Subject: Robot vacuum and mop with a station that washes its mop

We sell household appliances under our own brand and have them made under contract. We want a robot vacuum that also mops, with a docking station that charges it and washes and dries the mop. Our customers tell us they stop mopping because they hate handling the dirty cloth. Emptying the dust by hand is acceptable. We plan 50,000 sets a year and can pay about 150 euros a set at the factory gate.

The robot has to pass between chair legs 400 mm apart and under furniture with 120 mm of clearance. It should cross door sills of 18 mm, clean up to the skirting board, work in dark rooms and never drive down stairs. The wet mop must stay off carpets up to 7 mm thick. We want at least 8,000 Pa of suction, 80 square metres on one charge, and a full recharge within 6 hours. The dust container should hold 400 ml, or 0.2 kg, and come out without turning the robot over.

The station stands against a wall, often in a utility niche. With the robot docked and everything shut, the set may take 480 mm in width, 550 mm in depth and 430 mm in height; the space above is free for access. It should use at least 2.5 litres of clean water between refills and take back as much dirty water. People must be able to carry the water to the sink and wipe out whatever collects dirt. The whole set, dry, should weigh no more than 12 kg.

It runs on 230 V and may draw 100 W. It must accept the mains lead we already stock, which ends in an IEC 60320 C7 connector, and comply with IEC 60335. It is used indoors, daily, with hair, grit and detergent about.

# The design

**What the brief fixes**

A 350 mm round robot leaves 50 mm between the chair legs. It weighs about 4 kg. Its hard cases are climbing the ramp with wet pads down, crossing a sill with them raised, and docking slightly askew. For the station they are a full tank carried by its lid, and water near mains.

**Fitting vacuum and mop into 350 mm**

1. **Two spinning pads.** A flat vibrating plate needs one motor, but the station would then need its own scrubbing drive. Spinning pads scrub themselves on ribs in the wash tray. Each is 126 mm across and the centres are 126 mm apart, so they meet without leaving a stripe.

2. **Bin above the roller.** The tail is full of mop drives, so the bin can't go behind the roller. It sits above it and lifts out under a magnetic top lid. The lidar stands 72 mm behind the axle, clear of the bin. A camera alone would save the turret's height but fails in the dark; at 107 mm the turret still passes under 120.

3. **Weight in the nose.** A steel bar of 132 × 20 × 15 mm (0.31 kg) sits 130 mm ahead of the axle. The centre of mass is then an estimated 14 mm ahead with wet pads raised. Without the bar it would be about 4 mm ahead and 47 mm high, and accelerating at 9.81 × 4/47 = 0.8 m/s² would lift the caster.

**Drives at a 150 euro price**

4. **One gear family.** Six bought gearmotors would cost more than brushed motors with our own moulded gears. All trains are module 0.7, and ten identical acetal cluster gears serve five of the six gearboxes. Wheels and mops use three stages of 45:12, or 52.7:1; the side brush has 37.5:1 and the roller 6:1. Output gears run in sealed 6801 bearings, whose 12 mm bore leaves room for a 7 mm hexagon socket.

5. **Torque needed against rated torque** (friction and drag assumed):
   - Wheels: pad drag 0.6 × 9 N plus the ramp's 39 N × sin 2.5° is 7 N. The pair gives 2 × 0.3 N m / 0.035 m = 17 N. Tyre grip allows about 11 N.
   - Each mop: 4.5 N × 0.6 × 44 mm = 0.12 N m, against 0.2.
   - Mop lift: 15 N × 5.25 mm = 0.08 N m, against 0.1.
   - Roller: 2 N × 20 mm = 0.04 N m, against 0.06.
   - Side brush: 0.2 N × 84 mm = 0.017 N m, against 0.03.

6. **One lift for both pads.** Separate lifts would need two motors. One carrier slides on two 5 mm rods, pressed down by springs and raised 9 mm by a cam. It also floats down 1.5 mm.

7. **Sprung wheels.** Each gearbox is also the suspension arm, pivoting on its motor's axis, so the motor hardly moves. The wheel can drop 25 mm, and a switch reports when it hangs.

**Dirty water that never meets a pump**

8. **Tanks above the bay.** Behind the bay, tanks 148.5 mm deep would bring the docked set to about 615 mm, over the 550 allowed. Thinner, taller ones could fit, but would be harder to wipe out. With the tanks above it, the station is 386 mm high.

9. **Suction by air.** Pumping waste directly would send hair and grit through the pump. Instead an air pump evacuates the sealed waste tank. The lift from sump to inlet is 0.35 m, or 3.5 kPa, plus 0.5 kPa for the duckbill; the pump reaches 15 kPa. The basin floor falls to a strainer that lifts out for wiping. Two electrodes stop the water pump before the basin spills.

10. **No siphon.** A full clean tank stands about 0.35 m above the nozzles, a head of 0.034 bar. Its check valve opens at 0.07 bar, so only the pump draws water.

11. **A shallow ramp.** The basin lies under the parked pads, so the robot must climb. A slope of 2.5° starts from an edge 3.8 mm high, which the roller guard's upturned tail rides up. Guide walls centre the robot to 1 mm. Its contacts are 22 mm wide and the station's leaves 9 mm, which tolerates 6.5 mm.

**Power, heat and wiring**

12. **Battery and charging.** The pack holds 14.4 V × 5.2 Ah = 75 Wh. All drives and main sensors at rated power take about 103 W, so it lasts 44 minutes. At 0.3 m/s in 130 mm lanes that covers 103 m² before turns. Charging at 1.5 A takes 3.5 hours plus the final taper.

13. **Mains apart from water.** A shelf separates the power supply and board from pumps and hoses. Bulkhead and rear cover are V0 ABS. The dryer duct is glass-filled V0 PBT, because the heater's frame reaches 70 °C.

14. **Leads and hoses.** Harnesses run along both sides of the bin, with free loops to moving units. Different connector series keep the switch and contact leads out of the motors' sockets. Hoses are 4 mm bore for clean water and air and 8 mm for waste, bent at 14 and 33 mm so that they stay open.

**How it is made**

- At 50,000 a year, housings, gears and tanks are injection moulded. Most shells are ABS; bumper, turret guard and gear cases are PC-ABS for knocks and stiffness.
- Walls lean 0.6°. Edges where mould halves shut on each other mostly lean 4°, which saves slides. Large shells still need them.
- Silicone and EPDM parts are pressed, foam and fabric die-cut, contacts stamped, and the nose bar sawn and zinc plated.
- Motors, pumps, fan, lidar, sensors, battery and power supply are bought.

**Order of assembly**

- Fill and close the gearboxes.
- Grease the caster stem, or it may not swivel on smooth floors. Fit sensors, caster, wheel arms and side brush drive to the chassis, then mop carrier, fan and ducts.
- From below, add roller housing, battery and bottom cover.
- Add nose bar, main board, bumper and deck, then lidar and turret guard.
- Fit bin, top lid, roller, side brush and mops last.
- In the station, join plinth, front shell, equipped bulkhead, liner and tank frame. Connect the hoses through the bulkhead's hatch before closing the rear, then add tanks, lid and ramp.

For service, pads peel off, mop discs pull off their magnets, and the roller comes out after unclipping its guard. The battery is behind four screws.

**Check against the brief**

- Chair legs and furniture: met, about 351 mm across and 107 mm high.
- Station: met, 422 mm wide, 386 high and about 467 deep with the robot docked; loose bristles may add 10 and the mains plug perhaps 40. The open lid leans about 27 mm past the back, so the station must stand that far from the wall.
- Mass: met on an estimate of 10.5 kg; to be weighed.
- Sills of 18 mm: to be tested. The bumper's skirt and the chassis's front edge are 18 + 1 = 19 mm up; a skirt at 17 would stop at sills over 16. Just behind that edge a rib lifts the nose onto the caster, so the belly behind it can stay at 18 and its cover at 15.8, with a sloped pan down to 10.8. Only this rib lifts it, so the controller takes sills square on. Each wheel then lifts up to 20 N at a lever of √(35² - 17²) = 31 mm, or 0.6 N m: twice its rating, but under its 0.8 peak. Friction alone won't carry it up; if the treads slip on the edge, they must be deeper.
- Carpet of 7 mm: to be tested. The pads rise 9 mm, but play and draft in the guides let the carrier tip by 0.48 in 31.5 mm, so the pads' front edge, 105 mm ahead of the cam, can hang 1.6 mm lower. That leaves 9 - 1.6 = 7.4 mm, where a lift of 8 would leave 6.4. The 0.4 mm to spare is to be tested with wet pads.
- Skirting: the brush reaches 50 mm past the rim. Driving straight, the pads leave a 49 mm strip; they reach the wall only when the tail swings. Along walls the controller therefore keeps swinging it in, at a cost in time and charge. To be tested.
- Dark rooms: to be tested.
- Stairs: to be tested. The four cliff sensors watch front and flanks, so the robot may reverse only over floor it has already crossed.
- Suction: the fan is rated at 10,000 Pa; to be tested at the inlet.
- 80 m² and 6 hours: to be tested, the area with the tail swinging along the walls.
- Dust: met, about 440 ml, lifted out from above; the 0.2 kg load on its lid hooks is to be tested.
- Water: met, about 2.9 litres usable in each tank.
- Carrying: to be tested, with a full tank of about 4 kg hanging on its lid's two hooks.
- Wiping: met for the tanks, basin, tray and strainer; the waste hose and the waste tank's narrow inlet pipe can only be flushed. Will the buyer accept flushing there?
- Washing and drying the mop: to be tested, with both pads soiled and soaked.
- Daily use with hair, grit and detergent: not shown. Bearings are sealed, but the brushed motors run about 270 hours a year at a charge a day, so their makers must state a life. Detergent can craze loaded ABS, so the tank hooks need a soak under load.
- 230 V and 100 W: charger, heater, blower and both pumps together take 30 + 40 + 4 + 11 = 85 W before losses; input to be tested. A supply under 85% efficient would draw over 100 W, so the controller must not heat while it pumps.
- Mains lead: met, C8 inlet.
- IEC 60335: to be tested.
- Price: not costed; parts and assembly must be priced against the 150 euros before moulds are ordered. Shared gears, brushed motors and a single mop lift serve it.
- 50,000 a year: the moulding processes suit it. The tank lid's mould has two upright shut-offs that need hardened, replaceable inserts.

The tail's swing along the walls, the square approach to sills, the limit on reversing and the heater's pause are software and must be ready before the first sets are sold.

design.py (build123d, millimetres) builds the pieces and their assembly, and ends with product, the parts list, where each made piece names the folder of its shop programs. Its other words: bodies: what moves as one, the first standing still; joins: how the copies of a body hold; joints: a tree, each at 0 in the pose drawn; stops: copies that meet at the end of a range; couples: gears, screws, belts and cables; followers: pushed along until they touch; springs: their two ends; cables: drawn only; order: each copy with the way it comes from, and how far; show: about six seconds of the product at work; bends: pressed aside as the other moves; yearly: how many are made in a year; spec: the ratings, loads, sizes and flows of such a product; drives: what moves each axis; tools: tool points with their payload. Part 1 of 5:

FILE: design.py
"""V502: a robot vacuum and mop, parked in its mop-washing station."""
from functools import cache
from math import acos, asin, atan2, copysign, cos, degrees, dist, pi, radians, sin, sqrt, tan

from build123d import *


DRAFT, SHUT_OFF = 0.6, 4  # lean of walls, and of edges along which the mould's halves shut on each other
COVE, WIDE_COVE = 1.1, 1.5  # inside corners between walls of about 2.2 and of about 3
VESTIGE = 0.6  # room for what is left of a gate
TIGHT, PLAY, GLUED, KNURL, CRUSH = 0.04, 0.2, 0.12, 0.16, 0.2  # push fit, running fit, room for glue, rise of a knurl and grip of crush ribs, on the diameter
STRETCH = 0.025  # of a rubber sleeve on its core
SCREW_HOLES = {2.2: (1.7, 2.5, 5), 2.9: (2.3, 3.2, 6), 3.5: (2.8, 3.9, 7.2)}  # tapping screw: pilot, clearance, boss

# ---------------------------------------------------------------- robot sizes
# The robot's frame: origin on the ground between the wheels, nose toward -y, its left side toward +x.
WALL = 2.2
BODY_R, FRAME_R, LIP_R = 175, 167, 168.5  # outside; the chassis behind the bumper; the bumper's top lip
SKIRT_Z, BELLY_Z, FLOOR_Z, DECK_Z, TOP_Z = 19, 18, 20.5, 78.8, 89
DECK_TOP = DECK_Z + WALL
SEAM_Y, SEAM_GAP, BUMP = 18, 4, 3.5
LID_R, LID_REAR_R = 164.5, 169.5
WINDOW, WINDOW_RECESS, WINDOW_Z = (78, 31, 9), (108, 52, 14), 58  # width, height, corner
TURRET, TURRET_D, TURRET_TOP, TURRET_SLOT, TURRET_POSTS = (0, 72), 76, 107, (91, 99), 6
BUTTON, BUTTON_D, BUTTON_TOP, BUTTON_TRAVEL = (0, -150), 29, 93.5, 0.7
LID_SLOT, LID_SLOT_Y, LID_MARK = (46, 82, 6), 58, (40, 38)
NOTCH_HALF, NOTCH_Y, DISH_Z = 14, 159.5, 74.6  # at the tail, for a finger under the lid

# Gearing
MODULE, PRESSURE, SHIFT, BACKLASH = 0.7, 20, 0.3, 0.07
PINION, BIG, SMALL, STEP = 12, 45, 32, 20  # teeth: pinions, large wheels, small output gears, the roller's middle pinion
FACE, LAYER, AIR = 4, 4.6, 0.8
GEAR_PIN, PIN_FOOT, JOURNAL, HEX = 2.5, -1.2, 4, 7
BEARING = (12, 21, 5)  # 6801
HUB_END, SOCKET_END = -6.7, -0.7
CASE_R, CASE_WALL, MOTOR_END_R = 19.2, 1.8, 12.8
MESH = MODULE * (PINION + BIG) / 2
MOTORS = {"wheel": (27.7, 32.6), "roller": (27.7, 38), "mop": (24.4, 30.8), "brush": (32, 19.5)}  # can: diameter, length
SHAFT = {"wheel": 2.3, "roller": 2.3, "mop": 2, "brush": 2}  # RS-365, RS-385, RK-370 and RF-500
MOTOR_FACES = {"wheel": (8, 2.5, 16), "roller": (10, 2.5, 16), "mop": (6.4, 3, 17), "brush": (6.4, 2.5, 17)}  # their nose boss, thread and distance of the holes

# Wheels
TRACK, TYRE_D, TYRE_W, RIM_D, TREADS = 230, 70, 18, 61, 20
ARM_X, PIVOT_Z, ARM_DROP, ARM_NOSE_R = 127.4, 38, 25, 16.3
SLEEVE_D, TRUNNION_D = 31.5, 8
LUG_R, LUG_LEAN, LUG_W, HOOK_Y = 29, 12, 9, 4
HOOD_Z, HOOD_EARS, DROP_SWITCH = 58.3, [(128, -85), (153, -40), (113, 44)], (133, -52)
CASTER, CASTER_D, CASTER_TRAIL, CASTER_W, CASTER_ROOF = (0, -139), 20, 6.5, 12, 29
SWIVEL_D, SWIVEL_L, SWIVEL_GRIP, SWIVEL_CLIP = 4, 20, 8, (3.2, 7, 0.6)  # the caster's steel stem runs greased in the chassis; its clip is DIN 6799: groove, outside, thickness

# Roller, bin and air way
ROLLER, ROLLER_D, ROLLER_HALF, BLADES, BLADE_TWIST = (7, 20), 40, 78, 4, 76  # (y, z)
ROLLER_GEARS_X, ROLLER_RISE = 87, 18
FLOAT_PIVOT, FLOAT, FLOAT_ARM_X, SKID_X, SKID_Y = (-62, 24), (-5, 2), 36, 10, -50
MOUTH_Z, HOUSING_X, CATCH_X, CATCH_Z = 6, (-90.7, 82.5), 25, 14
BARB_Z, GUARD_TAIL, GUARD_TAIL_RISE = (13.8, 14.8), (36, 15), 20  # foot and crest of the barbs' raked faces; the tail's width and reach
THROAT, THROAT_Y, THROAT_Z, BELLOWS_Z, RISER = (64, 14), 4, 51, (43.5, 58), 4.4
HEM_Z, HEM_T, HEM_GRIP, HEM_SWING, HEM_LEAN = 55.3, 0.5, 0.25, 1.5, 60  # the bellows' skirt reaches further fore and aft, by the throat's swing
WELL_X, WELL_Y, ROOF_Z = 84.5, (-77.8, 34.2), 47
BIN_Z, BIN_TOP, BIN_WALL, FILTER = ROOF_Z + WALL, 83, 1.8, (118, 8)
BIN_HOOK_Y, BIN_LATCH_Z, BIN_RIB_X, BIN_RIB_Z = -22, 74, 55, (68, 76)
FAN_D, FAN_Z, FAN_EYE = 64, (23, 48), 26
DUCT_Y, DUCT_Z, DUCT_HALF, DUCT_SCREWS = 32.4, 50, 58, [(42, 80), (-42, 80)]
RISER_WALL, RISER_TOP, FLAP_T = 2.2, 64, 1
EXHAUST_Y, EXHAUST_TOP, EXHAUST_SCREWS = (50, 74), 47, [(-103, 90), (-148, 60)]
PLENUM_X, PLENUM_Y, PLENUM_TOP = -92, 101, 68
GRILLE_Y, GRILLE_Z, GRILLE_SLOT, GRILLE_PITCH, GRILLE_ROWS = (63.5, 86), 28, (20, 3.2), 4.8, 8

# Mops and side brush
MOP, PAD_D, PAD_T, TAPE_T, MOP_GEARS_Z, MOP_LIFT, MOP_FLOAT = (63, 99), 126, 5, 1, 24.7, 9, 1.5  # the pads meet on the centre line
MOP_TURN, MOP_HOLE, FLAG_Z, LIGHT_GATE, LIGHT_GATE_Y = 52, 27.4, 26, (13, 6, 16), 157
ROD, ROD_D, ROD_L, BUSH_Z, ROD_SOCKET_Z = (75, 135), 5, 55, (29.5, 61), 71
CAM_D, CAM_Y, LIFT_MOTOR_Y, LIFT_MOTOR_L, CLAMP_SCREWS = 15, (141, 148), 138, 29, [(10.5, 121), (-10.5, 121)]
BRUSH, BRUSH_R, BRUSH_ARMS, BRUSH_TURN, BRUSH_DROOP, BRUSH_ROOT_Z = (-100, -100), 84, 5, 226, 15, 15.7
BRUSH_ARM, TUFT_D, TUFT_DEPTH, TUFT_GRIP = 29, 2.8, 9, 0.12  # the grip is that of the bundle and its staple
BRUSH_EARS = [(-5, 19), (52, -22)]  # from the brush's axis

# Electrics and fixings of the robot
BATTERY, BATTERY_AT, BATTERY_SOCKET = (135, 37, 37), (31.5, -97.5), (6, 14, 12)
WEIGHT, WEIGHT_Y, WEIGHT_Z, WEIGHT_SCREWS = (132, 20, 15), -130, 42.5, [(56, -130), (-34, -130)]
BOARD, BOARD_Z, BOARD_T = (-54, 86, -139, -81), 62, 1.6
BOARD_SCREWS = [(x, y) for x in (-32, 64) for y in (-87, -114)]
MAIN_SWITCH, SLIDER, SLIDER_TRAVEL = (51, -85.5), (8.6, 4.4, 4.7), 2
KEY_BOARD, KEY_BOARD_Z, KEY_SCREWS = (52, 16), 69.9, [(21, -150), (-21, -150)]
DECK_POSTS, POST_TOP = [(120.5, -94), (137, 83), (53, 151)], 70
COVER_SCREWS, COVER_SUNK = [(75, -124), (-23, -124), (70, -66), (-70, -66)], 2.6
LID_MAGNETS, MAGNET = [(108, -102), (116, 104)], (6, 3)
CLIFF, CLIFFS = (18, 9, 13), [((45.5, -148.7), 17), ((154.5, -17), 90)]  # place and turn of the left ones
CLIP_W, CLIP_BARB = 3.4, 0.75
BIN_GATE = (0, -25)  # under the bin's floor
SONAR, SONAR_D, SPEAKER, SPEAKER_D = (38, -128.5), 16, (108, 68), 28
LASER_SCREWS, LASER_Z = [(24, -155), (-24, -155)], (46, 67)
SWITCH, PLUNGER = (12.8, 6, 6.5), 4.2
PUSHER_X, PUSHER_Y, TAIL_RIB_Y, TAIL_SPRING = 72, -144, -1.3, (157, 24.2)
CONTACT_X, CONTACT_Z, CONTACT_Y, CONTACT_W, CONTACT_SCREW_Y, STRIP = 28, 55, 175.6, 22, 165.5, 0.46  # y along the radius: the faces stand 1 proud of the shell
CONTACT_TURN = degrees(asin(CONTACT_X / CONTACT_Y))
EYE, EYE_Z = (24, 10), 60
LIDAR_D, LIDAR_Z, LIDAR_EARS, GUARD_EARS = 56, (66, 86, 101), (33, (75, 180, 305)), (46, (90, 212, 328))

# ---------------------------------------------------------------- station sizes
SLOPE, SLOPE_Z, PARK_Y = 2.5, 10.5, 3  # the ramp's slope, its height at y = 0, and where the wheels stand
HALF, FRONT_Y, REAR_Y, CORNER, FLARE = 207.5, -9, 287, 84, 0.55  # the plan at the floor, and the lean of the walls
SHELL, SKIN = 3, 3
SIDE_SEAM, RIM_Z, NECK_Z, NECK_IN, NECK_REAR = 196.5, 365, 379, 10.5, 272
COVER, COVER_R, COVER_TOP = (202, -4, 286), 96, 386  # the lid: half width, front, rear
TAB, HINGE, LID_OPEN = (30, -12, 368.3), (281, 374.5), 95
HINGE_X, KNUCKLES, KNUCKLE_PITCH, HINGE_PIN, HINGE_PIN_L = 80, 6, 7, 3, 45
PANEL_HALF, PANEL_Z, PANEL_R, PANEL_KNEE, PANEL_TIP, PANEL_SUNK, PANEL_T = 182, 249, 42, 340, 197, 1.2, 1.8
PANEL_PEGS, PEG_D, PEG_ROOM = [(100, 270), (100, 345)], 3.4, 0.7
BAY_HALF, BAY_LIP, BAY_MOUTH = 185.3, (30, 131.5, 14), (-16, 181, 24)  # y, height, corner
RAMP_Y, RAMP_JOINT, RAMP_SHOULDER, RAMP_R = -153, 62, 193, 116
GRIP_X, GRIP_Y, GRIP_PITCH, GRIPS, GRIP = (108, 133, 158), -80, 9, 11, (21, 3.5)
RAMP_SLOT, RAMP_CLIP_X = (32, 8, -143), 158
COLUMN_R, COLUMN_RISE, COLUMN_Z, WALL_TABS = 27, 6, (92, 130.5), (173, 116)  # on the bay's rear wall
GUIDE_TURN, GUIDE_PLAY, GUIDE_H, CHOCK_X = 27, 1, 27, (TRACK / 2 - 4.5, TRACK / 2 + 4.5)

# Inside the station
FOOT, FEET, PLINTH_Z, PLINTH_RIBS, BASIN_Z = (16, 2), [(178, 100), (150, 245)], 0.8, (128, 205), 4.8
BASIN, BASIN_R, FALL, SUMP_HALF, SUMP_Z, STRAINER_Y = (138, 35, 183), 22, 0.85, 18, 3.2, 160  # the floor falls from all sides to the strainer
TRAY_FOOT, TRAY_Z, TRAY_POSTS = 7.6, 10.6, [(40, 48), (115, 60), (115, 160), (50, 140)]
TONGUE = (BASIN[0] + SKIN, BASIN[1] - SKIN, BASIN_R + SKIN)  # where the basin reaches into the ramp
SHELL_SCREWS, LINER_SCREWS = [(197.5, 108), (197.5, 178)], [(194.5, 72), (194.5, 145)]
BULKHEAD_Y, BULKHEAD_HALF = 184, 186
BACK_Y = BULKHEAD_Y + SKIN
TUB, TUB_R, TUB_Z, LEGS, LEG_Z = (179, 16, 180), 42, 197.5, [(150, 60), (150, 150)], 147
TANK, TANK_R, TANK_H, TANK_AT, TANK_WALL = (162.5, 148.5), 36, 166, (89, 98), 2.6
TANK_PLAY, TANK_RIB, TANK_RIBS, TANK_RIB_H, TANK_CROSS_H, TANK_LEAD = 0.4, 2.3, (44, 34), 36, 15, 15  # the ribs' places are from a tank's middle
LATCH_Z, LATCH_W, LATCH_RAKE, GASKET_T, GASKET_GAP, PIPE_H = 135, 30, 15, 3, 2, 145
HANDLE_Y, HANDLE_H, HAND_WELL, LID_RIB = 46, 10, (72, 76, 25), 14
PORT_Y, CLEAN_X, WASTE_X, AIR_X, SOCKET_D, SPIGOT_D = 150, -65, 40, 75, 15, 10
HOSE, BIG_HOSE, HOSE_Z, NOZZLE_Z = (4, 7), (8, 11), 160, 26.5
ELBOW_REACH, NOZZLE_DROP, PROBE_X, PROBE_D, PROBE_Z = 8, 5, -32, 9, 9
HATCH, SHELF_Z, SHELF_Y, CABLE_GAP = (-90, 96, 140, 192), 208, (216, 221), (42, 126, 208)
PUMP_D, PUMP_Y, PUMP_Z, SADDLE_Z, SADDLE_EAR = 27, 203, (70, 130), 88, 20
HOSE_BEND = {HOSE: 14, BIG_HOSE: 33}  # the least radii at which they stay open
TEE, VENT, DRAIN_Y, DRAIN_Z = (-20, 245), (32, 232), 232, 150
REAR_POSTS, REAR_POST_Y = [(110, 95), (145, 335)], 256
DRYER_DEPTH, DRYER_PORT, DRYER_SCREWS = 28, (105, 33), [(-75, 53), (75, 53), (150, 72)]
HEATER, HEATER_AT, BLOWER, BLOWER_AT = (45, 25.6, 22), (150, 97), 75, (140, 167.5)
BLOWER_SCREWS = [(BLOWER_AT[0] + k * 30, BLOWER_AT[1] + k * 30) for k in (1, -1)]
SUPPLY, SUPPLY_AT, INLET_AT = (140, 58, 34), (-90, 275), (-60, 225)
CONTROL, CONTROL_AT, CONTROL_Y = (100, 64), (85, 272), 196
LEAF_Z, LEAF_WIRE_Z, LEAF_W, LEAF_T, BEACON_Z, LEVELS, LEVEL_D = 114, 120.5, 9, 0.4, 78, [(-119, 224), (119, 335)], 16
BUFFERS, BUFFER_Y = [(10, 50), (-10, 50)], 177.6


# ---------------------------------------------------------------- sketches and features
ADD, CUT, KEEP = Mode.ADD, Mode.SUBTRACT, Mode.INTERSECT


def polar(r, angle, about=(0, 0)):
    return about[0] + r * cos(radians(angle)), about[1] + r * sin(radians(angle))


def both(*spots):
    """The spots and their mirror images across x = 0."""
    return [(side * x, *rest) for x, *rest in spots for side in (1, -1)]


def poly(*corners, r=0):
    face = Face(Wire.make_polygon(corners))
    face = -face if face.normal_at().Z < 0 else face
    return face.fillet_2d(r, face.vertices()) if r else face


def rounded(*corners):
    """A polygon of (x, y) corners; a third number rounds that corner."""
    face = poly(*(corner[:2] for corner in corners))
    for x, y, size in (corner for corner in corners if len(corner) == 3):
        face = face.fillet_2d(size, [face.vertices().sort_by_distance((x, y, 0))[0]])
    return face


def symmetric(*corners):
    """The same, from the corners of its half at +x."""
    return rounded(*corners, *((-x, *rest) for x, *rest in reversed(corners)))


def rect(x0, x1, y0, y1, r=0):
    (x0, x1), (y0, y1) = sorted((x0, x1)), sorted((y0, y1))
    return poly((x0, y0), (x1, y0), (x1, y1), (x0, y1), r=r)


def tile(w, h, at=(0, 0), r=0, turn=0):
    return rect(-w / 2, w / 2, -h / 2, h / 2, r).moved(Location(at, turn))


def disc(d, at=(0, 0)):
    return Face(Wire.make_circle(d / 2, Plane((*at, 0))))


def hexagon(flats):
    return poly(*(polar(flats / sqrt(3), 60 * k) for k in range(6)))


def hull(*circles):
    """The outline of a belt laid anticlockwise round circles (centre, radius)."""
    pairs = list(zip(circles, circles[1:] + circles[:1]))
    normal = [degrees(atan2(q[1] - p[1], q[0] - p[0]) - acos((a - b) / dist(p, q))) for (p, a), (q, b) in pairs]
    edges = []
    for k, ((p, a), (q, b)) in enumerate(pairs):
        start, sweep = normal[k - 1], (normal[k] - normal[k - 1]) % 360
        edges.append(Edge.make_three_point_arc(*(polar(a, start + sweep * t, p) for t in (0, 0.5, 1))))
        edges.append(Edge.make_line(polar(a, normal[k], p), polar(b, normal[k], q)))
    return Face(Wire(edges))


def slot(a, b, w):
    return hull((a, w / 2), (b, w / 2))


def foot_corner(x, z, side, r):
    """What rounds off the lower corner of a wall that stands on this side of it."""
    return tile(2 * r, 2 * r, (x, z)) - disc(2.16 * r, (x + side * r, z + r))


def height(z, on):
    """Heights over Plane.XZ are given as y."""
    return -z if on == Plane.XZ else z


def prisms(sketches, z0, z1, lean=DRAFT, on=Plane.XY):
    """Sketches drawn at height z0 over a plane and carried to z1; they narrow by the lean on the way (widen, if it is negative)."""
    solids, z0, z1 = [], height(z0, on), height(z1, on)
    for face in (f for s in (sketches if isinstance(sketches, list) else [sketches]) for f in s.faces()):
        solid = Solid.extrude(face.moved(Pos(0, 0, z0)), (0, 0, z1 - z0))
        if lean:
            walls = [f for f in solid.faces() if abs(f.normal_at().Z) < 0.5]
            solid = solid.draft(walls, Plane((0, 0, z0), z_dir=(0, 0, z1 - z0)), lean)
        solids.append(solid.moved(on.location))
    return solids


def pad(sketches, z0, z1, lean=DRAFT, on=Plane.XY, mode=ADD):
    add(prisms(sketches, z0, z1, lean, on), mode=mode)


def pocket(sketches, z0, z1, lean=DRAFT, on=Plane.XY):
    pad(sketches, z0, z1, lean, on, CUT)


def posts(spots, d, z0, z1, lean=DRAFT, on=Plane.XY, mode=ADD):
    pad([disc(d, spot) for spot in spots], z0, z1, lean, on, mode)


def holes(spots, d, z0, z1, lean=0, on=Plane.XY):
    posts(spots, d, z0, z1, lean, on, CUT)


def lathed(*profile, on=Plane.XY):
    """The solid of a profile of (radius, z) corners; a third number rounds that corner."""
    face = poly(*((r, 0, height(z, on)) for r, z, *_ in profile))
    for r, z, size in (corner for corner in profile if len(corner) == 3):
        face = face.fillet_2d(size, [face.vertices().sort_by_distance((r, 0, height(z, on)))[0]])
    return Solid.revolve(face, 360, Axis.Z)


def turned(*profile, spots=((0, 0),), on=Plane.XY, mode=ADD):
    solid = lathed(*profile, on=on)
    add([solid.moved(on.location * Pos(*spot)) for spot in spots], mode=mode)


def bores(spots, d, mouth, floor, lead=0.4, on=Plane.XY, lean=0):
    """Blind holes with a lead-in chamfer."""
    way, taper = copysign(1, floor - mouth), spread(abs(floor - mouth) - lead, lean)
    turned((0, mouth), (d / 2 + lead, mouth), (d / 2, mouth + way * lead), (d / 2 - taper, floor), (0, floor), spots=spots, on=on, mode=CUT)


def crush_ribs(d, mouth, floor, on=Plane.XY):
    """Six ribs in a moulded seat: they take up its scatter and grip a bearing of this size."""
    way = copysign(1, floor - mouth)
    turned((0, floor), (0.62, floor), (0.58, mouth + way * 1.4), (0.3, mouth + way * 0.6), (0, mouth + way * 0.6), spots=[polar((d - CRUSH) / 2 + 0.6, 60 * k + 30) for k in range(6)], on=on)


def finger(profile, x, w, root, tip, lean=DRAFT):
    """A profile of (y, z) corners, w wide about x at its root and drafted toward its tip."""
    return prisms(profile, x - w, x + w, 0, Plane.YZ)[0] & prisms(tile(w, 900, (x, 0)), root, tip, lean)[0]


def flats(shape, z, axis=Axis.Z):
    """The flat faces that lie at this height."""
    return shape.faces().filter_by(axis).filter_by_position(axis, z - 0.01, z + 0.01)


def rims(shape, z, axis=Axis.Z):
    return flats(shape, z, axis).edges()


def coved(solids, r, z, axis=Axis.Z):
    """Prisms that are rounded where they end at this height."""
    return [solid.fillet(r, rims(solid, z, axis)) for solid in solids]


def pilots(spots, screw, mouth, floor, on=Plane.XY):
    """Pilot holes for tapping screws, drafted; a deep one goes on as a core."""
    d, way = SCREW_HOLES[screw][0], copysign(1, floor - mouth)
    depth = min(abs(floor - mouth), 8 * d)
    grip = min(depth - 0.1, 3 * screw)
    turned((0, mouth), (d / 2 + 0.3, mouth), (d / 2 + spread(grip / 2, 0.7), mouth + way * 0.4), (d / 2 - spread(depth - grip / 2, 0.7), mouth + way * depth), (0, mouth + way * depth), spots=spots, on=on, mode=CUT)


def bosses(spots, screw, root, tip, on=Plane.XY):
    """Screw bosses that stand on a wall at root."""
    way = copysign(1, tip - root)
    posts(spots, SCREW_HOLES[screw][2], tip, root - way * 0.3, -DRAFT, on)
    pilots(spots, screw, tip, root - way * 0.5, on)


def clear(spots, screw, z0, z1, on=Plane.XY):
    holes(spots, SCREW_HOLES[screw][1], z0, z1, 0, on)


def spread(z, lean=DRAFT):
    """How far a drafted wall moves over a height."""
    return z * tan(radians(lean))


# ---------------------------------------------------------------- gear trains
class Train:
    """Spur stages from an output gear at the origin to a motor's pinion; each is (wheel's teeth, pinion's teeth, direction). z = 0 is the floor of the case."""

    def __init__(self, *stages):
        self.centres, self.phases, self.ratios = [(0, 0)], [0], []
        for wheel, pinion, way in stages:
            self.centres.append(polar(MODULE * (wheel + pinion) / 2, way, self.centres[-1]))
            self.phases.append(way + 180 + 180 / pinion - (self.phases[-1] - way) * wheel / pinion)
            self.ratios.append(-wheel / pinion)
        self.pins, self.motor, self.way = self.centres[1:-1], self.centres[-1], stages[-1][2]
        self.depth, self.pin = len(stages) * LAYER + 1, 18 if len(stages) == 3 else 14

    def gear(self, k):
        """The place of the k-th gear from the output; the last is the pinion."""
        return Location((*self.centres[k], k and (k - 1) * LAYER + AIR - 0.2), self.phases[k])

    def motor_place(self, on_cover):
        return Location((*self.motor, self.depth + WALL if on_cover else -WALL), self.way) * Rot(180 * on_cover, 0, 0)


LONG_TRAIN = Train(*[(BIG, PINION, 0)] * 3)  # wheels and mops, 52.7 : 1
BRUSH_TRAIN = Train((SMALL, PINION, 0), (BIG, PINION, -33), (BIG, PINION, 55))  # 37.5 : 1
ROLLER_TRAIN = Train((SMALL, STEP, 0), (BIG, PINION, 0))  # 6 : 1
ARM_RISE = degrees(asin((PIVOT_Z - TYRE_D / 2) / (3 * MESH)))
PIVOT_Y = -3 * MESH * cos(radians(ARM_RISE))
ARMS = [Plane((side * ARM_X, 0, TYRE_D / 2), (0, *polar(1, 180 - ARM_RISE)), (side, 0, 0)) for side in (1, -1)]
MOPS = [Plane((side * MOP[0], MOP[1], MOP_GEARS_Z), (*polar(1, 90 + side * (90 - MOP_TURN)), 0), (0, 0, 1)) for side in (1, -1)]
BRUSH_GEARS = Plane((*BRUSH, FLOOR_Z + WALL))
ROLLER_GEARS = Plane((ROLLER_GEARS_X, *ROLLER), (0, *polar(1, 180 - ROLLER_RISE)), (1, 0, 0))
LONG_SCREWS = [(MESH / 2, 16.5), (MESH / 2, -16.5), (2 * MESH + 13.7, 14), (2 * MESH + 13.7, -14)]
BRUSH_SCREWS = [(-3, -14.6), (26, 17.5), (51.5, -11.5)]
ROLLER_SCREWS, ROLLER_MOUNTS = [(32.5, 13.3)], [polar(15.5, -80), polar(15.5, 172)]
MOP_COVER_Z = MOP_GEARS_Z + LONG_TRAIN.depth
CAM_THROW = (MOP_LIFT + MOP_FLOAT) / 2
CAM_PARK = degrees(acos(1 - MOP_FLOAT / CAM_THROW))  # from its lowest; turned further down, the cam leaves the pads to stand on the floor
CAM_Z = MOP_COVER_Z - MOP_FLOAT - CAM_D / 2 + CAM_THROW


def teeth(count):
    """An involute outline with a tooth on +x; pinions are shifted out and wheels in."""
    shift, alpha, pitch = (SHIFT if count <= STEP else -SHIFT), radians(PRESSURE), MODULE * count / 2
    base, tip, root = pitch * cos(alpha), pitch + MODULE * (1 + shift), pitch - MODULE * (1.25 - shift)
    involute = lambda a: tan(a) - a
    half = lambda r: degrees((pi / 2 + 2 * shift * tan(alpha) - BACKLASH / MODULE) / count + involute(alpha) - involute(acos(min(base / r, 1))))
    foot = base if base - root > 0.2 else root
    edges = []
    for k in range(count):
        spot = lambda r, side, tooth=k: polar(r, 360 * tooth / count + side * half(r))
        for side in (-1, 1):
            edges.append(Edge.make_three_point_arc(*(spot(r, side) for r in (foot, (foot + tip) / 2, tip))))
            if foot > root:
                edges.append(Edge.make_line(spot(root, side), spot(foot, side)))
        edges += [Edge.make_line(spot(tip, -1), spot(tip, 1)), Edge.make_line(spot(root, 1), spot(root, -1, k + 1))]
    return Face(Wire(edges))


def make_pinion(shaft=SHAFT["wheel"]):
    with BuildPart() as part:
        pad(teeth(PINION), 0, LAYER, 0)
        bores([(0, 0)], shaft - TIGHT, 0, LAYER, 0.3)
    return part.part


def make_mop_pinion():
    """For the thinner shafts of the mops' and the side brush's motors."""
    return make_pinion(SHAFT["mop"])


CLUSTER_HUB = 9  # wider than the thrust bosses, so that the gate lies beside them


def make_cluster_gear(small=PINION):
    step = LAYER + 0.2
    with BuildPart() as part:
        pad(teeth(small), 0, step, 0)
        pad(teeth(BIG), step, step + FACE, 0)
        pocket(disc(25.5) - disc(CLUSTER_HUB), step + FACE, step + FACE / 2, 3)
        if small > PINION:
            pocket(disc(8.8) - disc(5.6), 0, step - 0.5)
        bores([(0, 0)], GEAR_PIN + PLAY / 2, 0, step + FACE, 0.3)
    return part.part


def make_roller_cluster_gear():
    return make_cluster_gear(STEP)


def output_gear(count):
    """Teeth, a shoulder and a hub for the 6801 bearing, and the hexagon socket."""
    r = (BEARING[0] + TIGHT) / 2
    pad(teeth(count), AIR, AIR + FACE, 0)
    turned((0, HUB_END), (r - 0.4, HUB_END), (r, HUB_END + 0.6), (r, 0), (r + 1.2, 0), (r + 1.2, AIR), (0, AIR))
    pocket(disc(MODULE * count - 6) - disc(6 if count == SMALL else 9), AIR + FACE, AIR + FACE / 2, 3)
    pocket(hexagon(HEX + 0.2), HUB_END, SOCKET_END)
    pocket(hexagon(HEX + 0.9), HUB_END, HUB_END + 0.5, 40)


def make_wheel_gear():
    with BuildPart() as part:
        output_gear(BIG)
        shoulder, r = LONG_TRAIN.depth - PLAY, JOURNAL / 2  # the shoulder takes a push on the wheel
        turned((0, AIR + FACE), (3.2, AIR + FACE), (3.1, shoulder), (r, shoulder), (r, shoulder + 1.8), (r - 0.4, shoulder + 2.2), (0, shoulder + 2.2))
        pilots([(0, 0)], 2.9, SOCKET_END, shoulder - 2)
    return part.part


def make_mop_gear():
    with BuildPart() as part:
        output_gear(BIG)
        bores([(0, 0)], MAGNET[0] + GLUED, SOCKET_END, SOCKET_END + MAGNET[1], 0.3)
    return part.part


def make_brush_gear():
    with BuildPart() as part:
        output_gear(SMALL)
        bores([(0, 0)], SCREW_HOLES[2.9][0], SOCKET_END, AIR + FACE, 0.3)
    return part.part


def long_plan(nose, inset=0):
    output, _, last, motor = LONG_TRAIN.centres
    return hull((output, CASE_R - inset), (last, CASE_R - inset), (motor, nose - inset), (last, CASE_R - inset))


def brush_plan(inset=0):
    output, first, last, motor = BRUSH_TRAIN.centres
    return hull((output, 14.4 - inset), (BRUSH_SCREWS[0], 2.6 - inset), (last, CASE_R - inset), (BRUSH_SCREWS[2], 2.6 - inset), (motor, MOTOR_END_R - inset), (first, CASE_R - inset))


def roller_plan(inset=0):
    output, middle, motor = ROLLER_TRAIN.centres
    return hull((output, 14.4 - inset), (middle, CASE_R - inset), (motor, MOTOR_END_R - inset), (middle, CASE_R - inset))


def gear_case(train, plan, screws, on=Plane.XY, mounts=()):
    """The deep half of a gearbox: bearing seat, pin bosses and screw bosses."""
    _, seat, width = BEARING
    pad(plan(0), train.depth, -WALL, on=on)
    posts([*screws, *mounts], 5.2, train.depth, -WALL, on=on)
    room = coved(prisms(plan(CASE_WALL), train.depth, 0), CASE_WALL / 2, 0)[0].moved(on.location)
    add(room - prisms([disc(5.2, spot) for spot in (*screws, *mounts)], train.depth, 0, -DRAFT, on), mode=CUT)
    posts([(0, 0)], seat + 4, -WALL, -width - 1.2, on=on)
    bores([(0, 0)], seat + PLAY, 0, -width, on=on, lean=DRAFT)
    crush_ribs(seat, 0, -width, on)
    holes([(0, 0)], seat - 3, -width, -width - 2, on=on)
    pilots(screws, 2.2, train.depth, 0, on)
    if mounts:
        holes(mounts, 2.7, train.depth, -WALL, DRAFT, on)
    for k, pin in enumerate(train.pins):
        top = k * LAYER + AIR - 0.35
        posts([pin], 5.6, -0.5, top, 1.5, on)
        bores([pin], GEAR_PIN + 0.05, top, PIN_FOOT, 0.3, on)


def gear_cover(train, screws, on=Plane.XY):
    """What a gearbox's cover has: thrust bosses with blind holes, which shut the pins in, and the screws' holes."""
    roof = PIN_FOOT + train.pin + PLAY
    posts(train.pins, 5.6, train.depth + WALL, roof + 1, 1.5, on)
    for k, pin in enumerate(train.pins):
        end = (k + 1) * LAYER + AIR + FACE + 0.15
        posts([pin], 5.6, train.depth + 0.5, end, 1.5, on)
        bores([pin], GEAR_PIN + 0.05, end, roof, 0.3, on)
    clear(screws, 2.2, train.depth, train.depth + WALL, on)


def motor_holes(kind):
    return [(0, side * MOTOR_FACES[kind][2] / 2) for side in (1, -1)]


def motor_seat(train, kind, z, on=Plane.XY):
    boss, thread, _ = MOTOR_FACES[kind]
    holes([train.motor], boss + PLAY, z, z + WALL, on=on)
    holes([polar(y, train.way + 90, train.motor) for _, y in motor_holes(kind)], thread + 0.3, z, z + WALL, on=on)


# ---------------------------------------------------------------- wheel modules
def make_wheel_case():
    with BuildPart() as part:
        gear_case(LONG_TRAIN, lambda inset: long_plan(ARM_NOSE_R, inset), LONG_SCREWS)
        inner, end = MOTORS["wheel"][0] / 2 + 0.2, -WALL - 6
        turned((inner, -WALL), (SLEEVE_D / 2, -WALL), (SLEEVE_D / 2 - 0.04, -WALL - 4), (SLEEVE_D / 2 - 0.3, end), (inner + 0.3, end), spots=[LONG_TRAIN.motor])
        motor_seat(LONG_TRAIN, "wheel", -WALL)
    return part.part


def make_right_wheel_cover():
    inside, outside, pivot = LONG_TRAIN.depth, LONG_TRAIN.depth + WALL, LONG_TRAIN.motor
    eye = polar(LUG_R, 90 - LUG_LEAN - ARM_RISE, pivot)
    with BuildPart() as part:
        pad(long_plan(ARM_NOSE_R) + slot(pivot, eye, LUG_W), inside, outside, 0)
        r = TRUNNION_D / 2
        turned((1.8, outside), (6.1, outside), (6, outside + 2.3), (r, outside + 2.3), (r, outside + 5.3), (r - 0.4, outside + 5.8), (2, outside + 5.8), spots=[pivot])
        gear_cover(LONG_TRAIN, LONG_SCREWS)
        bores([(0, 0)], JOURNAL + PLAY, inside, outside, 0.3)
        holes([eye], 3.5, inside, outside)
    return part.part


def make_left_wheel_cover():
    with BuildPart() as part:
        add(make_right_wheel_cover())
        mirror(about=Plane.XZ, mode=Mode.REPLACE)
    return part.part


TYRE_MID = TRACK / 2 - ARM_X
WEB_Z = HUB_END - 2.8


def hex_stem(root, tip=SOCKET_END, on=Plane.XY):
    way = copysign(1, tip - root)
    pad(hexagon(HEX + 0.05), root, tip - way * 0.5, on=on)
    pad(hexagon(HEX - 0.1), tip - way * 0.5, tip, 35, on)


def make_wheel():
    near, far, r = TYRE_MID + TYRE_W / 2, TYRE_MID - TYRE_W / 2, RIM_D / 2
    with BuildPart() as part:
        turned((0, WEB_Z), (r - 2.3, WEB_Z, COVE), (r - 2, far), (r, far), (r - 0.2, near), (r - 2, near), (r - 2.2, WEB_Z + WALL, COVE), (0, WEB_Z + WALL))
        pad([rect(5, r - 1.5, -0.8, 0.8).moved(Rot(0, 0, 60 * k)) for k in range(6)], WEB_Z, WEB_Z - 7)
        pad(disc(12) - disc(8.4), WEB_Z, WEB_Z - 7)
        hex_stem(WEB_Z + WALL)
        clear([(0, 0)], 2.9, WEB_Z, 0)
    return part.part


def make_tyre():
    near, far, r = TYRE_MID + TYRE_W / 2, TYRE_MID - TYRE_W / 2, RIM_D / 2 * (1 - STRETCH)
    with BuildPart() as part:
        turned((r - 0.2, far), (TYRE_D / 2 - 1, far), (TYRE_D / 2 - 0.1, far + 1), (TYRE_D / 2, TYRE_MID), (TYRE_D / 2 - 0.1, near - 1), (TYRE_D / 2 - 1, near), (r - 0.1, near), (r, WEB_Z))
        for half, edge in enumerate((near, far)):
            pocket([tile(4, 3.6, polar(TYRE_D / 2, turn), 0.6, turn) for turn in (360 * (k + half / 2) / TREADS for k in range(TREADS))], edge, TYRE_MID)
    return part.part


def well_plan(side, grow=0):
    """The opening for a wheel and its arm."""
    inner, step, outer = TRACK / 2 - TYRE_W / 2 - 2 - grow, ARM_X - WALL - 0.3, 147 + grow
    r, notch = COVE + 0.4 + grow, COVE + WALL - grow
    corners = [(inner, 37.5 + grow, r), (inner, -42 - grow, r), (step - grow, -42 - grow, notch), (step - grow, -77.3 - grow, r), (outer, -77.3 - grow, r), (outer, 21 + grow, r),
               (step + 1 + grow, 21 + grow, notch), (step + 1 + grow, 37.5 + grow, r)]
    return rounded(*((side * x, y, size) for x, y, size in corners))


def trunnion_seats(side):
    return [prisms(disc(d + 2 * PLAY, (PIVOT_Y, PIVOT_Z)), side * near, side * far, 0, Plane.YZ)[0] for d, near, far in ((SLEEVE_D, 118, 126), (TRUNNION_D, 146, 150.6))]


LUG_X = ARM_X + LONG_TRAIN.depth + WALL / 2
LUG_EYE = polar(LUG_R, 90 + LUG_LEAN, (PIVOT_Y, PIVOT_Z))
DROP_SWITCH_Z = 57.4


def hood_corner():
    """It is open where the chassis's wall comes close."""
    return prisms(rect(LUG_X - 0.5, 160, -90, PIVOT_Y - 8.5), PIVOT_Z, HOOD_Z + WALL, -SHUT_OFF)[0]


def hood_notch():
    """Over the roller's well."""
    return prisms(rect(90, TRACK / 2 - TYRE_W / 2 - 0.5, -47.1, WELL_Y[1] + 1.1), PIVOT_Z, BIN_Z + 0.3, SHUT_OFF)[0]


def under_spring_hook():
    return prisms(rect(LUG_X - 2.3, LUG_X + 2.3, HOOK_Y + 3.2, HOOK_Y + 7.5), HOOD_Z, LUG_EYE[1] + 2, SHUT_OFF)[0]


def hood_inside():
    """What lies under the left hood, up to the middle of its walls, and in their openings."""
    room = prisms(well_plan(1, 0.9) & disc(2 * FRAME_R - 8), PIVOT_Z, HOOD_Z)[0] - hood_corner()
    seats = [seat & prisms(rect(118, 150.6, -90, -30), PIVOT_Z, HOOD_Z, SHUT_OFF)[0] for seat in trunnion_seats(1)]
    return room.fuse(hood_notch(), under_spring_hook(), *seats)


def make_left_wheel_hood():
    roof, (x, y), lean = HOOD_Z + WALL, DROP_SWITCH, radians(ARM_DROP - LUG_LEAN)
    inner, outer = TRACK / 2 - TYRE_W / 2 - 2, ARM_X - WALL

    def arch(wall):
        r, left, right = TYRE_D / 2 + 1.8 + wall, inner + 0.6 - wall, outer - 0.6 + wall
        solid = prisms(disc(2 * r, (0, TYRE_D / 2)), 90, 140, 0, Plane.YZ)[0] & prisms(rect(left, right, -50, 50), HOOD_Z - 3, 80)[0]
        return solid.fillet(COVE + wall, solid.edges().filter_by(GeomType.LINE, reverse=True))

    with BuildPart() as part:
        pad(well_plan(1, 2), PIVOT_Z, roof)
        add(arch(2))
        pad([slot(ear, inward, 8) for ear, inward in zip(HOOD_EARS, ((128, -80), (149, -40), (113, 40)))], PIVOT_Z, PIVOT_Z + WALL, 0)
        add(coved(prisms(well_plan(1, -0.1), PIVOT_Z, HOOD_Z), COVE, HOOD_Z), mode=CUT)
        add(arch(0), mode=CUT)
        pad(disc(2 * FRAME_R - 7), PIVOT_Z, 80, mode=KEEP)
        add([hood_corner(), hood_notch()], mode=CUT)
        add(trunnion_seats(1), mode=CUT)
        pad(rect(ARM_X + 2, 147.4, 0, 2), HOOD_Z + 0.5, TYRE_D / 2 + CASE_R + 0.03)  # the arm's upper stop
        pocket(rect(LUG_X - 1.6, LUG_X + 1.6, -80, PIVOT_Y + (roof - PIVOT_Z) * tan(lean) + LUG_W / 2 / cos(lean)), HOOD_Z, roof, 0)  # its end is the lower stop
        pad(rect(LUG_X - 1.5, LUG_X + 1.5, HOOK_Y, HOOK_Y + 4), roof, LUG_EYE[1] + 4)
        pad(rect(LUG_X - 4.5, LUG_X + 4.5, HOOK_Y + 0.2, HOOK_Y + 3.2), roof, LUG_EYE[1] - 1.5)
        pad(rect(LUG_X - 1.3, LUG_X + 1.3, HOOK_Y + 2, HOOK_Y + 6.5), LUG_EYE[1] + 2, LUG_EYE[1] + 4, 0)
        add(under_spring_hook(), mode=CUT)
        pad(tile(SWITCH[1] + 3.2, SWITCH[0] + 3.2, (x, y), 1), roof - 1, roof + 2.5)
        pad(tile(SWITCH[1] + 3.2, SWITCH[0] + 3.2, (x, y), 1), roof - 1, DROP_SWITCH_Z - 1.2)
        pocket(tile(SWITCH[1] - TIGHT, SWITCH[0] - TIGHT, (x, y)), DROP_SWITCH_Z, roof + 3, -DRAFT)
        holes([(x, y)], 3.4, DROP_SWITCH_Z - 2, DROP_SWITCH_Z)
        clear(HOOD_EARS, 2.9, PIVOT_Z, PIVOT_Z + WALL)
    return part.part


def make_right_wheel_hood():
    with BuildPart() as part:
        add(make_left_wheel_hood())
        mirror(about=Plane.YZ, mode=Mode.REPLACE)
    return part.part


CASTER_NECK, CASTER_SKIRT_Z = CASTER_ROOF + 10, 13.5
SWIVEL_FOOT, SWIVEL_GROOVE_Z = CASTER_ROOF - SWIVEL_GRIP, CASTER_NECK + 0.2


def axle_holes():
    return [hole for side in (1, -1) for hole in prisms(disc(3 - TIGHT, (CASTER_TRAIL, CASTER_D / 2)), side * (CASTER_W / 2 + 0.2), side * 40, 0, Plane.YZ)]


def make_caster_fork():
    top, axle, cheek = CASTER_ROOF - 0.6, CASTER_D / 2, CASTER_W / 2 + 0.4
    with BuildPart() as part:
        turned((0, top - 2), (16.3, top - 2, 2), (16.7, CASTER_SKIRT_Z), (18.5, CASTER_SKIRT_Z), (18.2, top, 3), (3.5, top), (3.2, CASTER_ROOF), (0, CASTER_ROOF))
        posts([(0, 0)], SWIVEL_D + 4.4, top - 2, SWIVEL_FOOT)
        skid = poly((-14.5, top - 1), (-15.75, top - 3.4), (-15.6, CASTER_SKIRT_Z), (-1, 2.2), (CASTER_TRAIL + 2, 2.2), (CASTER_TRAIL + 5, axle - 4), (CASTER_TRAIL + 5.3, top - 1))
        add([finger(skid, side * (cheek + 1.25), 2.7, top - 1, 2) for side in (1, -1)])  # the cheeks ride up a sill and hand it to the wheel
        add(axle_holes(), mode=CUT)
        bores([(0, 0)], SWIVEL_D - TIGHT, CASTER_ROOF, SWIVEL_FOOT, 0.3)
    return part.part


def make_caster_wheel():
    r, half = CASTER_D / 2, CASTER_W / 2
    with BuildPart() as part:
        turned((0, -half), (r - 1.2, -half, 1), (r, 0), (r - 1.2, half, 1), (0, half))
        for end in (half, -half):
            pocket(disc(CASTER_D - 6) - disc(6.6), end, copysign(1, end), 2)
        bores([(0, 0)], 3 + PLAY, half, -half, 0.3)
    return part.part


# ---------------------------------------------------------------- roller
HOOD_R = ROLLER_D / 2 + 1.2
CAP_BLOCK = 9
CAP_BEARING = (8, 16, 5)  # 688


def hood_section(r):
    return hull((ROLLER, r), ((ROLLER[0], ROLLER[1] - 100), r + spread(100))) & rect(-50, 50, MOUTH_Z, 60)


def throat_plan(grow=0):
    return tile(THROAT[0] + 2 * grow, THROAT[1] + 2 * grow, (0, THROAT_Y), 3 + grow)


def roller_housing_ports():
    """The bearing's hole and the two pilots in the driven end."""
    return prisms([disc(BEARING[1] + 4.3), *(disc(SCREW_HOLES[2.2][0], spot) for spot in ROLLER_MOUNTS)], -8, 0, 0, ROLLER_GEARS)


def cap_notch():
    """In the idle end, for the block on the roller's cap."""
    return prisms(tile(60, CAP_BLOCK + 0.5, (HOUSING_X[0] - 25, ROLLER[0])), MOUTH_Z, ROLLER[1] + CAP_BLOCK / 2 + 0.1)[0]


def make_roller_housing():
    (idle, driven), (y, z), (pivot_y, pivot_z) = HOUSING_X, ROLLER, FLOAT_PIVOT
    edge = HOOD_R + WALL + 0.15
    with BuildPart() as part:
        pad(hood_section(HOOD_R + WALL), idle, driven, 0, Plane.YZ)
        pad(rect(idle, driven + 5, -50, 50), MOUTH_Z, 60, mode=KEEP)
        pad(throat_plan(1.8), z + 15, THROAT_Z)
        arm = poly((y - 20, MOUTH_Z), (y - 20, pivot_z + 6), (pivot_y - 3.8, pivot_z + 6), (pivot_y - 4, pivot_z - 2.85), (y - 26, pivot_z - 2.85), (y - 25, MOUTH_Z))
        add([finger(arm, side * FLOAT_ARM_X, 3, MOUTH_Z, pivot_z + 6) for side in (1, -1)])
        skid = poly((y - 20, MOUTH_Z), (y - 28, MOUTH_Z), (SKID_Y, BELLY_Z - 1), (SKID_Y + 0.1, BELLY_Z + 0.5), (y - 20, BELLY_Z + 0.5))
        add([finger(skid, side * SKID_X, 2.4, MOUTH_Z, BELLY_Z + 0.5) for side in (1, -1)])  # they lift the housing over a sill
        pad([tile(12, 2.4, (x, y + side * edge)) for x in (CATCH_X, -CATCH_X) for side in (1, -1)], MOUTH_Z, CATCH_Z)
        room = (prisms(hood_section(HOOD_R), idle, driven, 0, Plane.YZ)[0] & prisms(rect(idle + WALL, driven - WALL + 0.2, -50, 50), MOUTH_Z, 60)[0]).solid()
        add(room.fillet(COVE, [edge for edge in room.edges() if edge.bounding_box().size.X < 1 and edge.center().Z > MOUTH_Z + 1]), mode=CUT)
        pocket(throat_plan(), z + 10, THROAT_Z)
        for side in (1, -1):
            posts([FLOAT_PIVOT], 5, side * FLOAT_ARM_X, side * (FLOAT_ARM_X + 6), 0, Plane.YZ)
        add(cap_notch(), mode=CUT)
        posts(ROLLER_MOUNTS, 5, driven - ROLLER_GEARS_X - 0.5, -WALL, 0, ROLLER_GEARS)
        add(roller_housing_ports(), mode=CUT)
    return part.part


GUARD_ARM = HOOD_R + WALL + 1.55
GUARD_HALF = GUARD_ARM + 3


def guard_hook_parts(*profile):
    """What is as wide as the guard's hooks, which taper toward their barbs; its corners lie so far outside a hook's inner face."""
    return [finger(poly(*((ROLLER[0] + side * (GUARD_ARM + out), z) for out, z in profile)), x, 10.6, MOUTH_Z - WALL, CATCH_Z + 3, SHUT_OFF) for x in (CATCH_X, -CATCH_X) for side in (1, -1)]

def guard_hook_windows():
    low, (foot, crest) = MOUTH_Z - WALL, BARB_Z
    return guard_hook_parts((0.03, low), (0, MOUTH_Z), (-0.1, foot), (-0.8, crest), (-0.8 - spread(crest - low, SHUT_OFF), low))


def guard_tail():
    """Between the mops: it lifts the housing onto the ramp as the robot backs in, and a finger pulls the guard off by it"""
    (width, reach), edge, low = GUARD_TAIL, ROLLER[0] + GUARD_HALF, MOUTH_Z - WALL
    root, tip, rise = ROLLER[0] + GUARD_ARM, edge + reach, spread(reach, GUARD_TAIL_RISE)
    profile = poly((root, low), (edge, low), (tip, low + rise), (tip, MOUTH_Z + rise), (edge, MOUTH_Z), (root, MOUTH_Z))
    return prisms(profile, -width, width, 0, Plane.YZ)[0] & prisms(rect(-width / 2, width / 2, ROLLER[0], tip, 5), MOUTH_Z + rise, low, SHUT_OFF)[0]


def make_roller_guard():
    (idle, driven), (y, z), low = HOUSING_X, ROLLER, MOUTH_Z - WALL
    cap, (foot, crest) = z - CAP_BLOCK / 2 - 0.1, BARB_Z
    with BuildPart() as part:
        plan = rect(idle, driven, y - GUARD_HALF, y + GUARD_HALF, 3)
        pad(plan, MOUTH_Z, MOUTH_Z - 0.6, 0)
        pad(plan, MOUTH_Z - 0.6, low, 45)
        pocket(rect(-ROLLER_HALF - 1, ROLLER_HALF + 1, y - 16, y + 16, 2), MOUTH_Z, low, -20)
        pad(tile(2.2, 16, (-ROLLER_HALF - 4.3, y)), MOUTH_Z, z + 2)  # the fork that keeps the roller in its socket
        pocket(tile(4, CAP_BLOCK + 0.6, (-ROLLER_HALF - 4.3, y)), z + 2, cap)
        pad(tile(2, CAP_BLOCK - 1, (idle + 1.3, y)), MOUTH_Z, cap)
        add(guard_tail())
        add(guard_hook_windows(), mode=CUT)
        add(guard_hook_parts((0, MOUTH_Z), (1.4, MOUTH_Z), (1.1, CATCH_Z + 3), (0.2, CATCH_Z + 3), (-0.8, crest + 0.3), (-0.8, crest), (-0.1, foot)))  # raked, so that a pull opens them
    return part.part


def make_roller_gear_case():
    with BuildPart() as part:
        gear_case(ROLLER_TRAIN, roller_plan, ROLLER_SCREWS, mounts=ROLLER_MOUNTS)
        motor_seat(ROLLER_TRAIN, "roller", -WALL)
    return part.part


def make_roller_gear_cover():
    with BuildPart() as part:
        pad(roller_plan() + [disc(5.4, spot) for spot in ROLLER_SCREWS + ROLLER_MOUNTS], ROLLER_TRAIN.depth, ROLLER_TRAIN.depth + WALL, 0)
        gear_cover(ROLLER_TRAIN, ROLLER_SCREWS + ROLLER_MOUNTS)
    return part.part


CORE_R = (10.7, 9.2)  # at the idle and at the driven end
ROLLER_END = -ROLLER_GEARS_X - ROLLER_HALF


def make_roller_core():
    seat, (wide, narrow) = (CAP_BEARING[1] + PLAY) / 2, CORE_R
    with BuildPart() as part:
        turned((seat + 0.4, ROLLER_END), (wide, ROLLER_END), (narrow, ROLLER_END + 2 * ROLLER_HALF), (narrow - 1, HUB_END - 0.4), (0, HUB_END - 0.4), (0, HUB_END - 3), (narrow - 3, HUB_END - 3),
               (seat - 0.5, ROLLER_END + CAP_BEARING[2]), (seat - spread(CAP_BEARING[2] - 0.4), ROLLER_END + CAP_BEARING[2]), (seat, ROLLER_END + 0.4))
        crush_ribs(CAP_BEARING[1], ROLLER_END, ROLLER_END + CAP_BEARING[2])
        hex_stem(HUB_END - 0.4, SOCKET_END - 0.3)
        holes([(0, 0)], 3, SOCKET_END, HUB_END - 1, DRAFT)
    return part.part


def twisted(section):
    """A section carried along the roller, turning as its blades do."""
    return Solid.extrude_linear_with_rotation(section.face().moved(Pos(0, 0, ROLLER_END)), (0, 0, ROLLER_END), (0, 0, 2 * ROLLER_HALF), BLADE_TWIST)


def blade_section():
    return disc(2 * CORE_R[0] + 2.4) + [rect(5, ROLLER_D / 2 - 0.05, -0.8, 0.8).moved(Rot(0, 0, (k - 0.5) * 360 / BLADES - BLADE_TWIST / 2)) for k in range(BLADES)]


def blade_bore():
    (wide, narrow), top = CORE_R, ROLLER_END + 2 * ROLLER_HALF
    return lathed((0, ROLLER_END), (wide * (1 - STRETCH), ROLLER_END), (narrow * (1 - STRETCH), top), (0, top))


def make_roller_blades():
    with BuildPart() as part:
        add(twisted(blade_section()))
        add(blade_bore(), mode=CUT)
    return part.part


def make_roller_cap():
    """About the roller's axis; z = 0 is the end of the core."""
    r = (CAP_BEARING[0] + TIGHT) / 2
    with BuildPart() as part:
        turned((0, CAP_BEARING[2]), (r - 0.4, CAP_BEARING[2]), (r, CAP_BEARING[2] - 0.4), (r, 0), (r + 1, 0), (r + 1, -1), (11, -1), (11, -3), (0, -3))
        pad(tile(CAP_BLOCK, CAP_BLOCK, r=1), -3, -13.5)
        holes([(0, 0)], 5, -13.5, CAP_BEARING[2] - 2, DRAFT)
    return part.part


def make_bellows():
    """A sleeve, stretched over the throat, with a thin skirt that is drawn as moulded: the bin's riser folds it down, and suction presses it to the wall as the housing floats"""
    grip, (low, top) = 1.2, BELLOWS_Z
    hem = lambda grow: tile(THROAT[0] + 2 * grow, THROAT[1] + 2 * (grow + HEM_SWING), (0, THROAT_Y), 3 + grow)
    with BuildPart() as part:
        pad(hem(RISER + HEM_GRIP), HEM_Z, HEM_Z + HEM_T, 0)
        pad(hem(RISER + HEM_GRIP), HEM_Z + HEM_T, top, HEM_LEAN)
        pocket(hem(RISER), HEM_Z, top - HEM_T, HEM_LEAN)
        pad(throat_plan(grip + 1.4), low, top, 0)
        pocket(throat_plan(grip), low, top, 0)
    return part.part


# ---------------------------------------------------------------- side brush
def make_brush_gear_case():
    with BuildPart() as part:
        gear_case(BRUSH_TRAIN, brush_plan, BRUSH_SCREWS)
    return part.part


def make_brush_gear_cover():
    with BuildPart() as part:
        pad(brush_plan() + [slot(ear, BRUSH_TRAIN.pins[k], 8) for k, ear in enumerate(BRUSH_EARS)] + [disc(5.6, spot) for spot in BRUSH_SCREWS], BRUSH_TRAIN.depth, BRUSH_TRAIN.depth + WALL, 0)
        gear_cover(BRUSH_TRAIN, BRUSH_SCREWS)
        motor_seat(BRUSH_TRAIN, "brush", BRUSH_TRAIN.depth)
        clear(BRUSH_EARS, 2.9, BRUSH_TRAIN.depth, BRUSH_TRAIN.depth + WALL)
    return part.part


BRUSH_SEAT, BRUSH_SKIRT_Z = -11.3, -12.6
ARM_PLACES = [Rot(0, 0, BRUSH_TURN + 360 * k / BRUSH_ARMS) * Pos(0, 0, BRUSH_ROOT_Z - BRUSH_GEARS.origin.Z) * Rot(0, BRUSH_DROOP, 0) for k in range(BRUSH_ARMS)]


def brush_hub_blank():
    """As moulded, before the holes for the tufts are drilled."""
    root, half = BRUSH_ROOT_Z - BRUSH_GEARS.origin.Z, TUFT_D / 2 + 1
    arm = [polar(across, 90 - BRUSH_DROOP, polar(along, -BRUSH_DROOP, (0, root))) for along, across in ((10.5, -half), (BRUSH_ARM, -half), (BRUSH_ARM, half), (10.5, half - 0.6))]
    with BuildPart() as part:
        turned((0, HUB_END - 0.4), (11, HUB_END - 0.4, 2), (14, BRUSH_SKIRT_Z), (0, BRUSH_SKIRT_Z))
        with PolarLocations(0, BRUSH_ARMS, BRUSH_TURN - 90):
            add(finger(poly(*arm), 0, 2 * half + 0.2, arm[1][1], HUB_END - 0.5))
        turned((0, BRUSH_SKIRT_Z), (12, BRUSH_SKIRT_Z), (10, HUB_END - 2.4), (4.2, HUB_END - 2.4), (4, BRUSH_SEAT), (0, BRUSH_SEAT), mode=CUT)
        posts([(0, 0)], 11, HUB_END - 0.4, HUB_END)  # it seats on the gear's hub, so that the gate on the stem's tip stays free
        hex_stem(HUB_END, SOCKET_END - VESTIGE)
        holes([(0, 0)], 3.5, BRUSH_SEAT, 0, 1)
    return part.part


def make_brush_hub():
    with BuildPart() as part:
        add(brush_hub_blank())
        add([prisms(disc(TUFT_D), BRUSH_ARM - TUFT_DEPTH, BRUSH_ARM + 1, 0, Plane.YZ)[0].moved(place) for place in ARM_PLACES], mode=CUT)
    return part.part


def bristle_tuft():
    """Along its arm, as the floor bends it: it is straight when free, and its tip then hangs 7 lower."""
    tip, bent = polar(BRUSH_R, BRUSH_DROOP, polar(BRUSH_ROOT_Z - 0.4, BRUSH_DROOP - 90))
    start, r = BRUSH_ARM + 0.5, TUFT_D / 2
    upper, lower = ([(start, side * r), ((start + tip) / 2, bent / 4 + side * (r + 0.6) / 2), (tip, bent + side * 0.6)] for side in (1, -1))
    band = Face(Wire([Edge.make_three_point_arc(*lower), Edge.make_line(lower[2], upper[2]), Edge.make_three_point_arc(*upper), Edge.make_line(upper[0], lower[0])]))
    fan = rect(start, start + 4, -r - 0.2, r + 0.2) + [tile(tip - start, 1.3, polar((tip - start) / 2, 2.8 * k, (start + 1, 0.35 * k)), turn=2.8 * k) for k in (-2.5, -1.5, -0.5, 0.5, 1.5, 2.5)]
    with BuildPart() as part:
        pad(band, -15, 15, 0, Plane.XZ)
        pad(fan, -5, 15, 0, mode=KEEP)
        posts([(0, 0)], TUFT_D + TUFT_GRIP, BRUSH_ARM - TUFT_DEPTH + 0.2, start + 1, 0, Plane.YZ)
    return part.part


# ---------------------------------------------------------------- mops
def mop_plan(inset=0):
    return long_plan(MOTOR_END_R, inset)


def make_mop_carrier():
    low, top = BUSH_Z
    with BuildPart() as part:
        pad(rect(-26, 26, CAM_Y[1] + 1, CAM_Y[1] + 3.6), MOP_COVER_Z, MOP_GEARS_Z - WALL)
        pad(rect(-1, 1, CAM_Y[1] + 3, LIGHT_GATE_Y + 3), MOP_COVER_Z, FLAG_Z)  # this flag leaves the light gate's beam in the top millimetre of the lift
        pad([slot((side * ROD[0], ROD[1]), (side * (ROD[0] - 16), ROD[1] - 12), 3) for side in (1, -1)], MOP_COVER_Z, low + 1)
        for frame in MOPS:
            gear_case(LONG_TRAIN, mop_plan, LONG_SCREWS, frame)
        turned((0, low), (4.6, low), (4.7, MOP_COVER_Z - 2), (6.4, MOP_COVER_Z - 2), (6.5, MOP_COVER_Z), (4.75, MOP_COVER_Z), (4.5, top), (0, top), spots=both(ROD))
        guides = [disc(ROD_D + 0.15, ROD), slot((-ROD[0] - 0.4, ROD[1]), (-ROD[0] + 0.4, ROD[1]), ROD_D + 0.15)]  # greased; the slot takes up the scatter of the rods' distance
        for end in (low, top):
            pocket(guides, MOP_COVER_Z, end, -DRAFT)
    return part.part


def make_mop_cover():
    with BuildPart() as part:
        for frame in MOPS:
            pad(mop_plan() + [disc(5.4, spot) for spot in LONG_SCREWS], LONG_TRAIN.depth, LONG_TRAIN.depth + WALL, 0, frame)
        pad(rect(-22, 22, CAM_Y[0] - 1, CAM_Y[1] + 6), MOP_COVER_Z, MOP_COVER_Z + WALL, 0)  # the cam lifts this bridge
        for frame in MOPS:
            gear_cover(LONG_TRAIN, LONG_SCREWS, frame)
            motor_seat(LONG_TRAIN, "mop", LONG_TRAIN.depth, frame)
            posts([(0, 0)], 5.8, LONG_TRAIN.depth, AIR + FACE + PLAY, 1, frame)  # it takes the floor's push on the pad
            holes([(0, 0)], 2.8, LONG_TRAIN.depth + WALL, AIR + FACE + 2.6, 1, frame)
            holes([(0, 0)], 3.2, AIR + FACE + PLAY, AIR + FACE + PLAY + VESTIGE, 15, frame)  # clear of the vestige of the gear's gate
    return part.part


STEM_MAGNET = (4, 2)


def make_mop_disc():
    under, r = PAD_T - MOP_GEARS_Z, PAD_D / 2 - 3
    with BuildPart() as part:
        turned((3.6, under), (r, under), (r - 0.6, under + 3), (r - 2.2, under + 3), (r - 2.6, under + 2), (6.2, under + 2), (5.8, HUB_END - 0.2), (0, HUB_END - 0.2), (0, HUB_END - 2.2), (3.4, HUB_END - 2.2))
        pad([rect(5, r - 2, -0.7, 0.7).moved(Rot(0, 0, 45 * k)) for k in range(8)], under + 2, under + 2.8, 0)
        hex_stem(HUB_END - 0.2)
        bores([(0, 0)], STEM_MAGNET[0] + GLUED, SOCKET_END, SOCKET_END - STEM_MAGNET[1], 0.2)
        holes([(0, 0)], 2.8, HUB_END - 2.2, SOCKET_END - 3.5, DRAFT)
    return part.part


def make_mop_pad():
    with BuildPart() as part:
        pad(disc(PAD_D) - disc(30), 0, PAD_T - TAPE_T, 0)
    return part.part


def make_hook_tape():
    with BuildPart() as part:
        pad(disc(PAD_D - 8) - disc(60), 0, TAPE_T, 0)
    return part.part


def flat_shaft(d):
    """The D shaft of an N20 gearmotor, 3 across and 2.5 over the flat."""
    return disc(d) & rect(-2, 2, 0.5 - d / 2, 2)
